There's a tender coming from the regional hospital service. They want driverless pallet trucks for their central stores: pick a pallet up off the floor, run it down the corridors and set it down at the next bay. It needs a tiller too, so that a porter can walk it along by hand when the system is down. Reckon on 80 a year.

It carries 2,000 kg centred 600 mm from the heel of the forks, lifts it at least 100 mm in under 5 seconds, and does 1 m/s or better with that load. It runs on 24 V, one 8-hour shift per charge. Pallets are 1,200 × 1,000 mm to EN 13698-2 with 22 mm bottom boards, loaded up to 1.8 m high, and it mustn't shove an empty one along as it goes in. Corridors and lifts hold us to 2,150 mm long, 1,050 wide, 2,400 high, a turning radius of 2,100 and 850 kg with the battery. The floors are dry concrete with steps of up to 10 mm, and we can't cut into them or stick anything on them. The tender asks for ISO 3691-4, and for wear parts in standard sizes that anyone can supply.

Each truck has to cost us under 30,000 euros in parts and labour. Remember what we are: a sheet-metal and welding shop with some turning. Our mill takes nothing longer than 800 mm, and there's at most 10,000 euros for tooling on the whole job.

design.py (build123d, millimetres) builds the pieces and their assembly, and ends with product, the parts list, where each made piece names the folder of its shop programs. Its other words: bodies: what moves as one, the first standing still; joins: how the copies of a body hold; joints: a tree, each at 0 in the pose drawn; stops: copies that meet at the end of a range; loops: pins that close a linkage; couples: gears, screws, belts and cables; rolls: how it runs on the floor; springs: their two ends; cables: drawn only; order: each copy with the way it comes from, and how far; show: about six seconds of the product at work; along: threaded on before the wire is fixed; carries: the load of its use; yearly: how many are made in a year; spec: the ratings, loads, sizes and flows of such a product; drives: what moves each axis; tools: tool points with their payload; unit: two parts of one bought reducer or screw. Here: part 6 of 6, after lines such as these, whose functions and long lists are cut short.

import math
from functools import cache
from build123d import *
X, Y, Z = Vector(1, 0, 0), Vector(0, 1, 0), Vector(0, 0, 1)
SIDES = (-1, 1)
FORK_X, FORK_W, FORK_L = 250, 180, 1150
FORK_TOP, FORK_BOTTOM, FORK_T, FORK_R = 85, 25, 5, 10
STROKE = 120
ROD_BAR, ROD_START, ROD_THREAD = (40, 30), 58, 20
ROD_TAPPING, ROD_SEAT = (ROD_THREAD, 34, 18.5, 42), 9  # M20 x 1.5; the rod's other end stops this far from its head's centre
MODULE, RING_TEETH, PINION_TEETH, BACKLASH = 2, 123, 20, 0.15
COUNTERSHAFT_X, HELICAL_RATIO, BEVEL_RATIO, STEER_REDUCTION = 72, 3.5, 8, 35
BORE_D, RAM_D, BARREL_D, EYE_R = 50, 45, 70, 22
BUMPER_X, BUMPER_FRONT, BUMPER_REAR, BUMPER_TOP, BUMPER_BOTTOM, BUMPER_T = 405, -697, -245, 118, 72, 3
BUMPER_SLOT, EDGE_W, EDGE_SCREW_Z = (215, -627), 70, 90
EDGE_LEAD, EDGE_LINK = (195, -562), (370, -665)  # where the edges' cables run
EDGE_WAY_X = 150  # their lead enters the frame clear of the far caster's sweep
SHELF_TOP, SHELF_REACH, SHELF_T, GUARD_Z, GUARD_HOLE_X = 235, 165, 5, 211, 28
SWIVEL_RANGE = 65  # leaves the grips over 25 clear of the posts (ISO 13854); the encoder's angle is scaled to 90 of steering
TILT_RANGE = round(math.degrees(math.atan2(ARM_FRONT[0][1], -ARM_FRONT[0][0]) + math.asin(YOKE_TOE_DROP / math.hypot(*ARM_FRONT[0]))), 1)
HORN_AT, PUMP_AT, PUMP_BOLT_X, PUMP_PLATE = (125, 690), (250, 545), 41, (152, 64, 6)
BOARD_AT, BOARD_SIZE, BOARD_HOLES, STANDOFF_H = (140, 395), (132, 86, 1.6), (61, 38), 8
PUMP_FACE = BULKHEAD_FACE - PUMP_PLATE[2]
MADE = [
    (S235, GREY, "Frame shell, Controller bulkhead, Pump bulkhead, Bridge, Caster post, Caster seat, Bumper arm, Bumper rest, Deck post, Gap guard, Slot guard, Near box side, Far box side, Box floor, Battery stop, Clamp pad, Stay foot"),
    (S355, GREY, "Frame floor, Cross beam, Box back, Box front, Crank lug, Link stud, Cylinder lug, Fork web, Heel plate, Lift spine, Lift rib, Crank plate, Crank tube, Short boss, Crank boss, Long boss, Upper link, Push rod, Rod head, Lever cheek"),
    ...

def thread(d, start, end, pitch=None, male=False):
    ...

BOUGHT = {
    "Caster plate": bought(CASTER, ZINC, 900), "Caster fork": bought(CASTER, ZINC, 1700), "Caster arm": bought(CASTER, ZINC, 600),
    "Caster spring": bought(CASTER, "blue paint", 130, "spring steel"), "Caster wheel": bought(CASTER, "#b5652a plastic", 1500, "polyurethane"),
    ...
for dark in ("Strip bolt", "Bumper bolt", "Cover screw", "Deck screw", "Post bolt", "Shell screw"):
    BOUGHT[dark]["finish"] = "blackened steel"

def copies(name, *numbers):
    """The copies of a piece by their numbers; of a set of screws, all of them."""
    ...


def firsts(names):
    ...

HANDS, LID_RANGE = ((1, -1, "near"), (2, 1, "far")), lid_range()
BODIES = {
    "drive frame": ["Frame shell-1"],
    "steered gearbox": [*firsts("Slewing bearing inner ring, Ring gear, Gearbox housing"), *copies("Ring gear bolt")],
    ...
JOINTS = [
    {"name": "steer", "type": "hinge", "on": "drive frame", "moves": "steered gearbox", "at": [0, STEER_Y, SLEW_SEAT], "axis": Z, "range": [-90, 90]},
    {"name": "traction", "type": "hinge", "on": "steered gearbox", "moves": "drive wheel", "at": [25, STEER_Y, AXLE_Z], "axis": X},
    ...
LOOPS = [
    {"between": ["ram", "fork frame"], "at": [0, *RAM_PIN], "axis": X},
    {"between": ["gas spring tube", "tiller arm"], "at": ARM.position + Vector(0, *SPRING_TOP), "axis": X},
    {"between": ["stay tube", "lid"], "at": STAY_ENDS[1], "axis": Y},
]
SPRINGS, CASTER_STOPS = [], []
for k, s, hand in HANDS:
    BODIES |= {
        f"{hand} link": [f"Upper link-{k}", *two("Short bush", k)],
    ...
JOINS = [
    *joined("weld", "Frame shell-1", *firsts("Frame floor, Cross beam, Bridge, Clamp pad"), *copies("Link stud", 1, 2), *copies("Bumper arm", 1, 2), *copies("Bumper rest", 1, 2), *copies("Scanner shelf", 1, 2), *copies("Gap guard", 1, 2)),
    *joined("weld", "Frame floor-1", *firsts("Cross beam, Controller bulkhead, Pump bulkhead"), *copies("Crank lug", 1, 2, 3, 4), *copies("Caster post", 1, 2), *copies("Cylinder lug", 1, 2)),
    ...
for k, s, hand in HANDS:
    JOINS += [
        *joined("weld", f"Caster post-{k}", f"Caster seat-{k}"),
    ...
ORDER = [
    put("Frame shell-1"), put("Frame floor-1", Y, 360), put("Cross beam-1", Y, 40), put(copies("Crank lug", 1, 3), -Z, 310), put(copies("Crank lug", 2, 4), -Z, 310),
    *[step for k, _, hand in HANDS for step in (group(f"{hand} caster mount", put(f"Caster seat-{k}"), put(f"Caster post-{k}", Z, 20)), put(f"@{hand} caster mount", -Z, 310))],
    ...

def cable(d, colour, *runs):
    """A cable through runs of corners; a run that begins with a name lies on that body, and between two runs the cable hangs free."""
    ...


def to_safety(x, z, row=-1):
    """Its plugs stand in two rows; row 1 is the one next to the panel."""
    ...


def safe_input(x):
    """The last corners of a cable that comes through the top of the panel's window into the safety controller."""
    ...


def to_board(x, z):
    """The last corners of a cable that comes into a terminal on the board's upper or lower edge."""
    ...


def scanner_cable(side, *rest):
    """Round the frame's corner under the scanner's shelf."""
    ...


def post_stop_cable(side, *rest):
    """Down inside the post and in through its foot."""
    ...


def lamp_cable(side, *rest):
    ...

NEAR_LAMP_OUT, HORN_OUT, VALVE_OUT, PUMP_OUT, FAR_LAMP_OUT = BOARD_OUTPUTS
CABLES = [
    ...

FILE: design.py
    post_stop_cable(-1, (80, -577, 490), (80, -577, 545), *to_safety(80, 545)),
    post_stop_cable(1, (114, -545, 545), *to_safety(114, 545)),
    cable(5, "yellow", [(-113, -308, 535), (-70, -308, 535), (-70, -365, 556), (92, -365, 556), (92, -560, 556), *to_safety(92, 556)]),  # safety contactor's coil
    cable(4, "yellow", [(-304, -287, 540), (-304, -515, 540), (-200, -515, 645), (90, -515, 645), *safe_input(90)]),  # precharge relay's coil
    scanner_cable(1, (232, -609, GUARD_Z), (232, -609, 470), (232, -640, 505), (142, -650, 545), *to_safety(142, 590)),
    scanner_cable(-1, (-232, -609, GUARD_Z), (-232, -609, 290), (220, -609, 290), (220, -609, 450), (220, -650, 495), (132, -662, 535), *to_safety(132, 590)),
    cable(4, "yellow", [(EDGE_WAY_X, BUMPER_FRONT, EDGE_SCREW_Z), (EDGE_WAY_X, EDGE_LEAD[1], EDGE_SCREW_Z), (*EDGE_LEAD, 300), (*EDGE_LEAD, 420), (124, -570, 480), (124, -570, 556), *to_safety(124, 556)]),
    *[cable(4, "yellow", [(s * BUMPER_X, EDGE_LINK[1], EDGE_SCREW_Z), (s * EDGE_LINK[0], EDGE_LINK[1], EDGE_SCREW_Z), (s * EDGE_LINK[0], BUMPER_FRONT, EDGE_SCREW_Z)]) for s in SIDES],
    cable(5, "black", [(HORN_AT[0], -293, HORN_AT[1]), (HORN_AT[0], -435, HORN_AT[1]), (BOARD_AT[0] + HORN_OUT, -435, 518), *to_board(HORN_OUT, 518)]),
    cable(5, "black", [(270, PUMP_FACE - 172, PUMP_AT[1]), (270, -490, PUMP_AT[1]), *[(BOARD_AT[0] + VALVE_OUT + 6, y, z) for y, z in ((-520, 518), (-609, 518), (-609, 465))], *to_board(VALVE_OUT, 450)]),
    cable(5, "black", [(180, PUMP_FACE - 91, 635), (180, -430, 635), (BOARD_AT[0] + PUMP_OUT, -470, 530), *to_board(PUMP_OUT, 530)]),
    lamp_cable(1, (230, -670, 462), *to_board(FAR_LAMP_OUT, 462)),
    lamp_cable(-1, (-250, -690, 385), *[(BOARD_AT[0] + NEAR_LAMP_OUT, -690, z) for z in (385, 455)], *to_board(NEAR_LAMP_OUT, 455)),
]

STEER_RATIO = STEER_REDUCTION * RING_TEETH / PINION_TEETH
TRACTION_RATIO = HELICAL_RATIO * BEVEL_RATIO
PISTON_AREA = math.pi * BORE_D ** 2 / 4
PAYLOAD_KG, LOAD_CENTRE = 2000, 600

PIECES = {name: {"folder": name.lower().replace(" ", "_"), "material": material, "finish": finish} for material, finish, names in MADE for name in names.split(", ")}
PIECES["Push rod"]["threads"] = [thread(ROD_THREAD, (0, 0, ROD_START), (0, 0, ROD_START + ROD_TAPPING[1]), 1.5)]

product = {
    "name": "Autonomous pallet truck AGV",
    "yearly": 80,
    "pieces": PIECES | BOUGHT,
    "bodies": BODIES,
    "joins": JOINS,
    "joints": JOINTS,
    "loops": LOOPS,
    "stops": [
        {"joint": "lift", "at": 0, "between": ["Cylinder ram-1", "Cylinder barrel-1"]},
        {"joint": "lift", "at": STROKE, "between": ["Cylinder ram-1", "Cylinder gland-1"]},
        {"joint": "tiller tilt", "at": 0, "between": ["Arm back-1", "Yoke cheek-1"]},
        {"joint": "tiller tilt", "at": TILT_RANGE, "between": ["Near arm half-1", "Yoke cheek-1"]},
        {"joint": "tiller swivel", "at": -SWIVEL_RANGE, "between": ["Stop lug-1", "Swivel stop-1"]},
        {"joint": "tiller swivel", "at": SWIVEL_RANGE, "between": ["Stop lug-1", "Swivel stop-1"]},
        {"joint": "lid", "at": 0, "between": ["Battery lid-1", "Near box side-1"]},
        {"joint": "lid", "at": LID_RANGE, "between": firsts("Lid gas spring tube, Lid gas spring rod")},
        {"joint": "flap", "at": 0, "between": ["Service flap-1", "Flap stop-1"]},
        *CASTER_STOPS,
    ],
    "springs": SPRINGS,
    "couples": [
        {"follows": "countershaft", "drive": "traction", "ratio": BEVEL_RATIO, "between": ["Gearbox countershaft-1", "Gearbox output shaft-1"], "unit": True},
        # Steering also carries the rotor round with the gearbox, one to one, which this ratio leaves out
        {"follows": "traction rotor", "drive": "countershaft", "ratio": -HELICAL_RATIO, "between": ["Gearbox input pinion-1", "Gearbox countershaft-1"], "unit": True},
        {"follows": "steering pinion", "drive": "steer", "ratio": -RING_TEETH / PINION_TEETH, "between": ["Steering pinion-1", "Ring gear-1"]},
        {"follows": "steering rotor", "drive": "steering pinion", "ratio": STEER_REDUCTION, "between": ["Steering motor rotor-1", "Steering reducer output-1"], "unit": True},
    ],
    # The gearing passes 90% of the traction motor's torque and 85% of the steering motor's; the pump gives 140 bar, 160 at its relief valve.
    "drives": [
        {"joint": "traction", "by": ["Traction motor stator-1", "Traction motor rotor-1"], "rated": round(5 * TRACTION_RATIO * 0.9), "peak": round(15 * TRACTION_RATIO * 0.9),
         "speed": round(3000 * 6 / TRACTION_RATIO), "brake": True, "with": "steer"},
        {"joint": "steer", "by": ["Steering motor stator-1", "Steering motor rotor-1"], "rated": round(1.27 * STEER_RATIO * 0.85), "peak": round(2.54 * STEER_RATIO * 0.85), "speed": round(3000 * 6 / STEER_RATIO), "brake": True},
        {"joint": "lift", "by": ["Cylinder barrel-1", "Cylinder ram-1"], "rated": round(14 * PISTON_AREA, -2), "peak": round(16 * PISTON_AREA, -2), "speed": 36, "brake": True},  # the check valve holds it
    ],
    "tools": [{"on": f"Fork-{k}", "at": [s * FORK_X, LOAD_CENTRE, FORK_TOP], "payload_kg": PAYLOAD_KG / 2} for k, s, _ in HANDS],
    "carries": [{"on": copies("Fork", 1, 2), "newtons": round(PAYLOAD_KG * 9.81)}],
    "rolls": {"along": -Y, "driven_by": "traction",
              "wheels": [["traction", "Drive tyre-1"], *[[f"{hand} {wheel}", f"{tyre}-{k}"] for k, _, hand in HANDS for wheel, tyre in (("load wheel", "Load wheel tyre"), ("caster wheel", "Caster wheel"))]]},
    "cables": CABLES,
    "order": ORDER,
    "show": [
        {"move": {"traction": -300}, "seconds": 1.3},
        {"move": {"lift": STROKE}, "seconds": 1.5},
        {"move": {"traction": 0}, "seconds": 1.3},
        {"move": {"steer": 60, "tiller swivel": round(60 * SWIVEL_RANGE / 90), "tiller tilt": 50}, "seconds": 1},
        {"move": {"steer": 0, "tiller swivel": 0, "tiller tilt": 0}, "seconds": 0.8},
        {"move": {"lift": 0}, "seconds": 1.1},
    ],
    "spec": {"grams": 750000, "size": [950, 1917, 2130], "volts": 24, "watts": 600, "run_hours": 8, "loads": [{"in": "Cylinder barrel-1", "bar": 160}]},
}
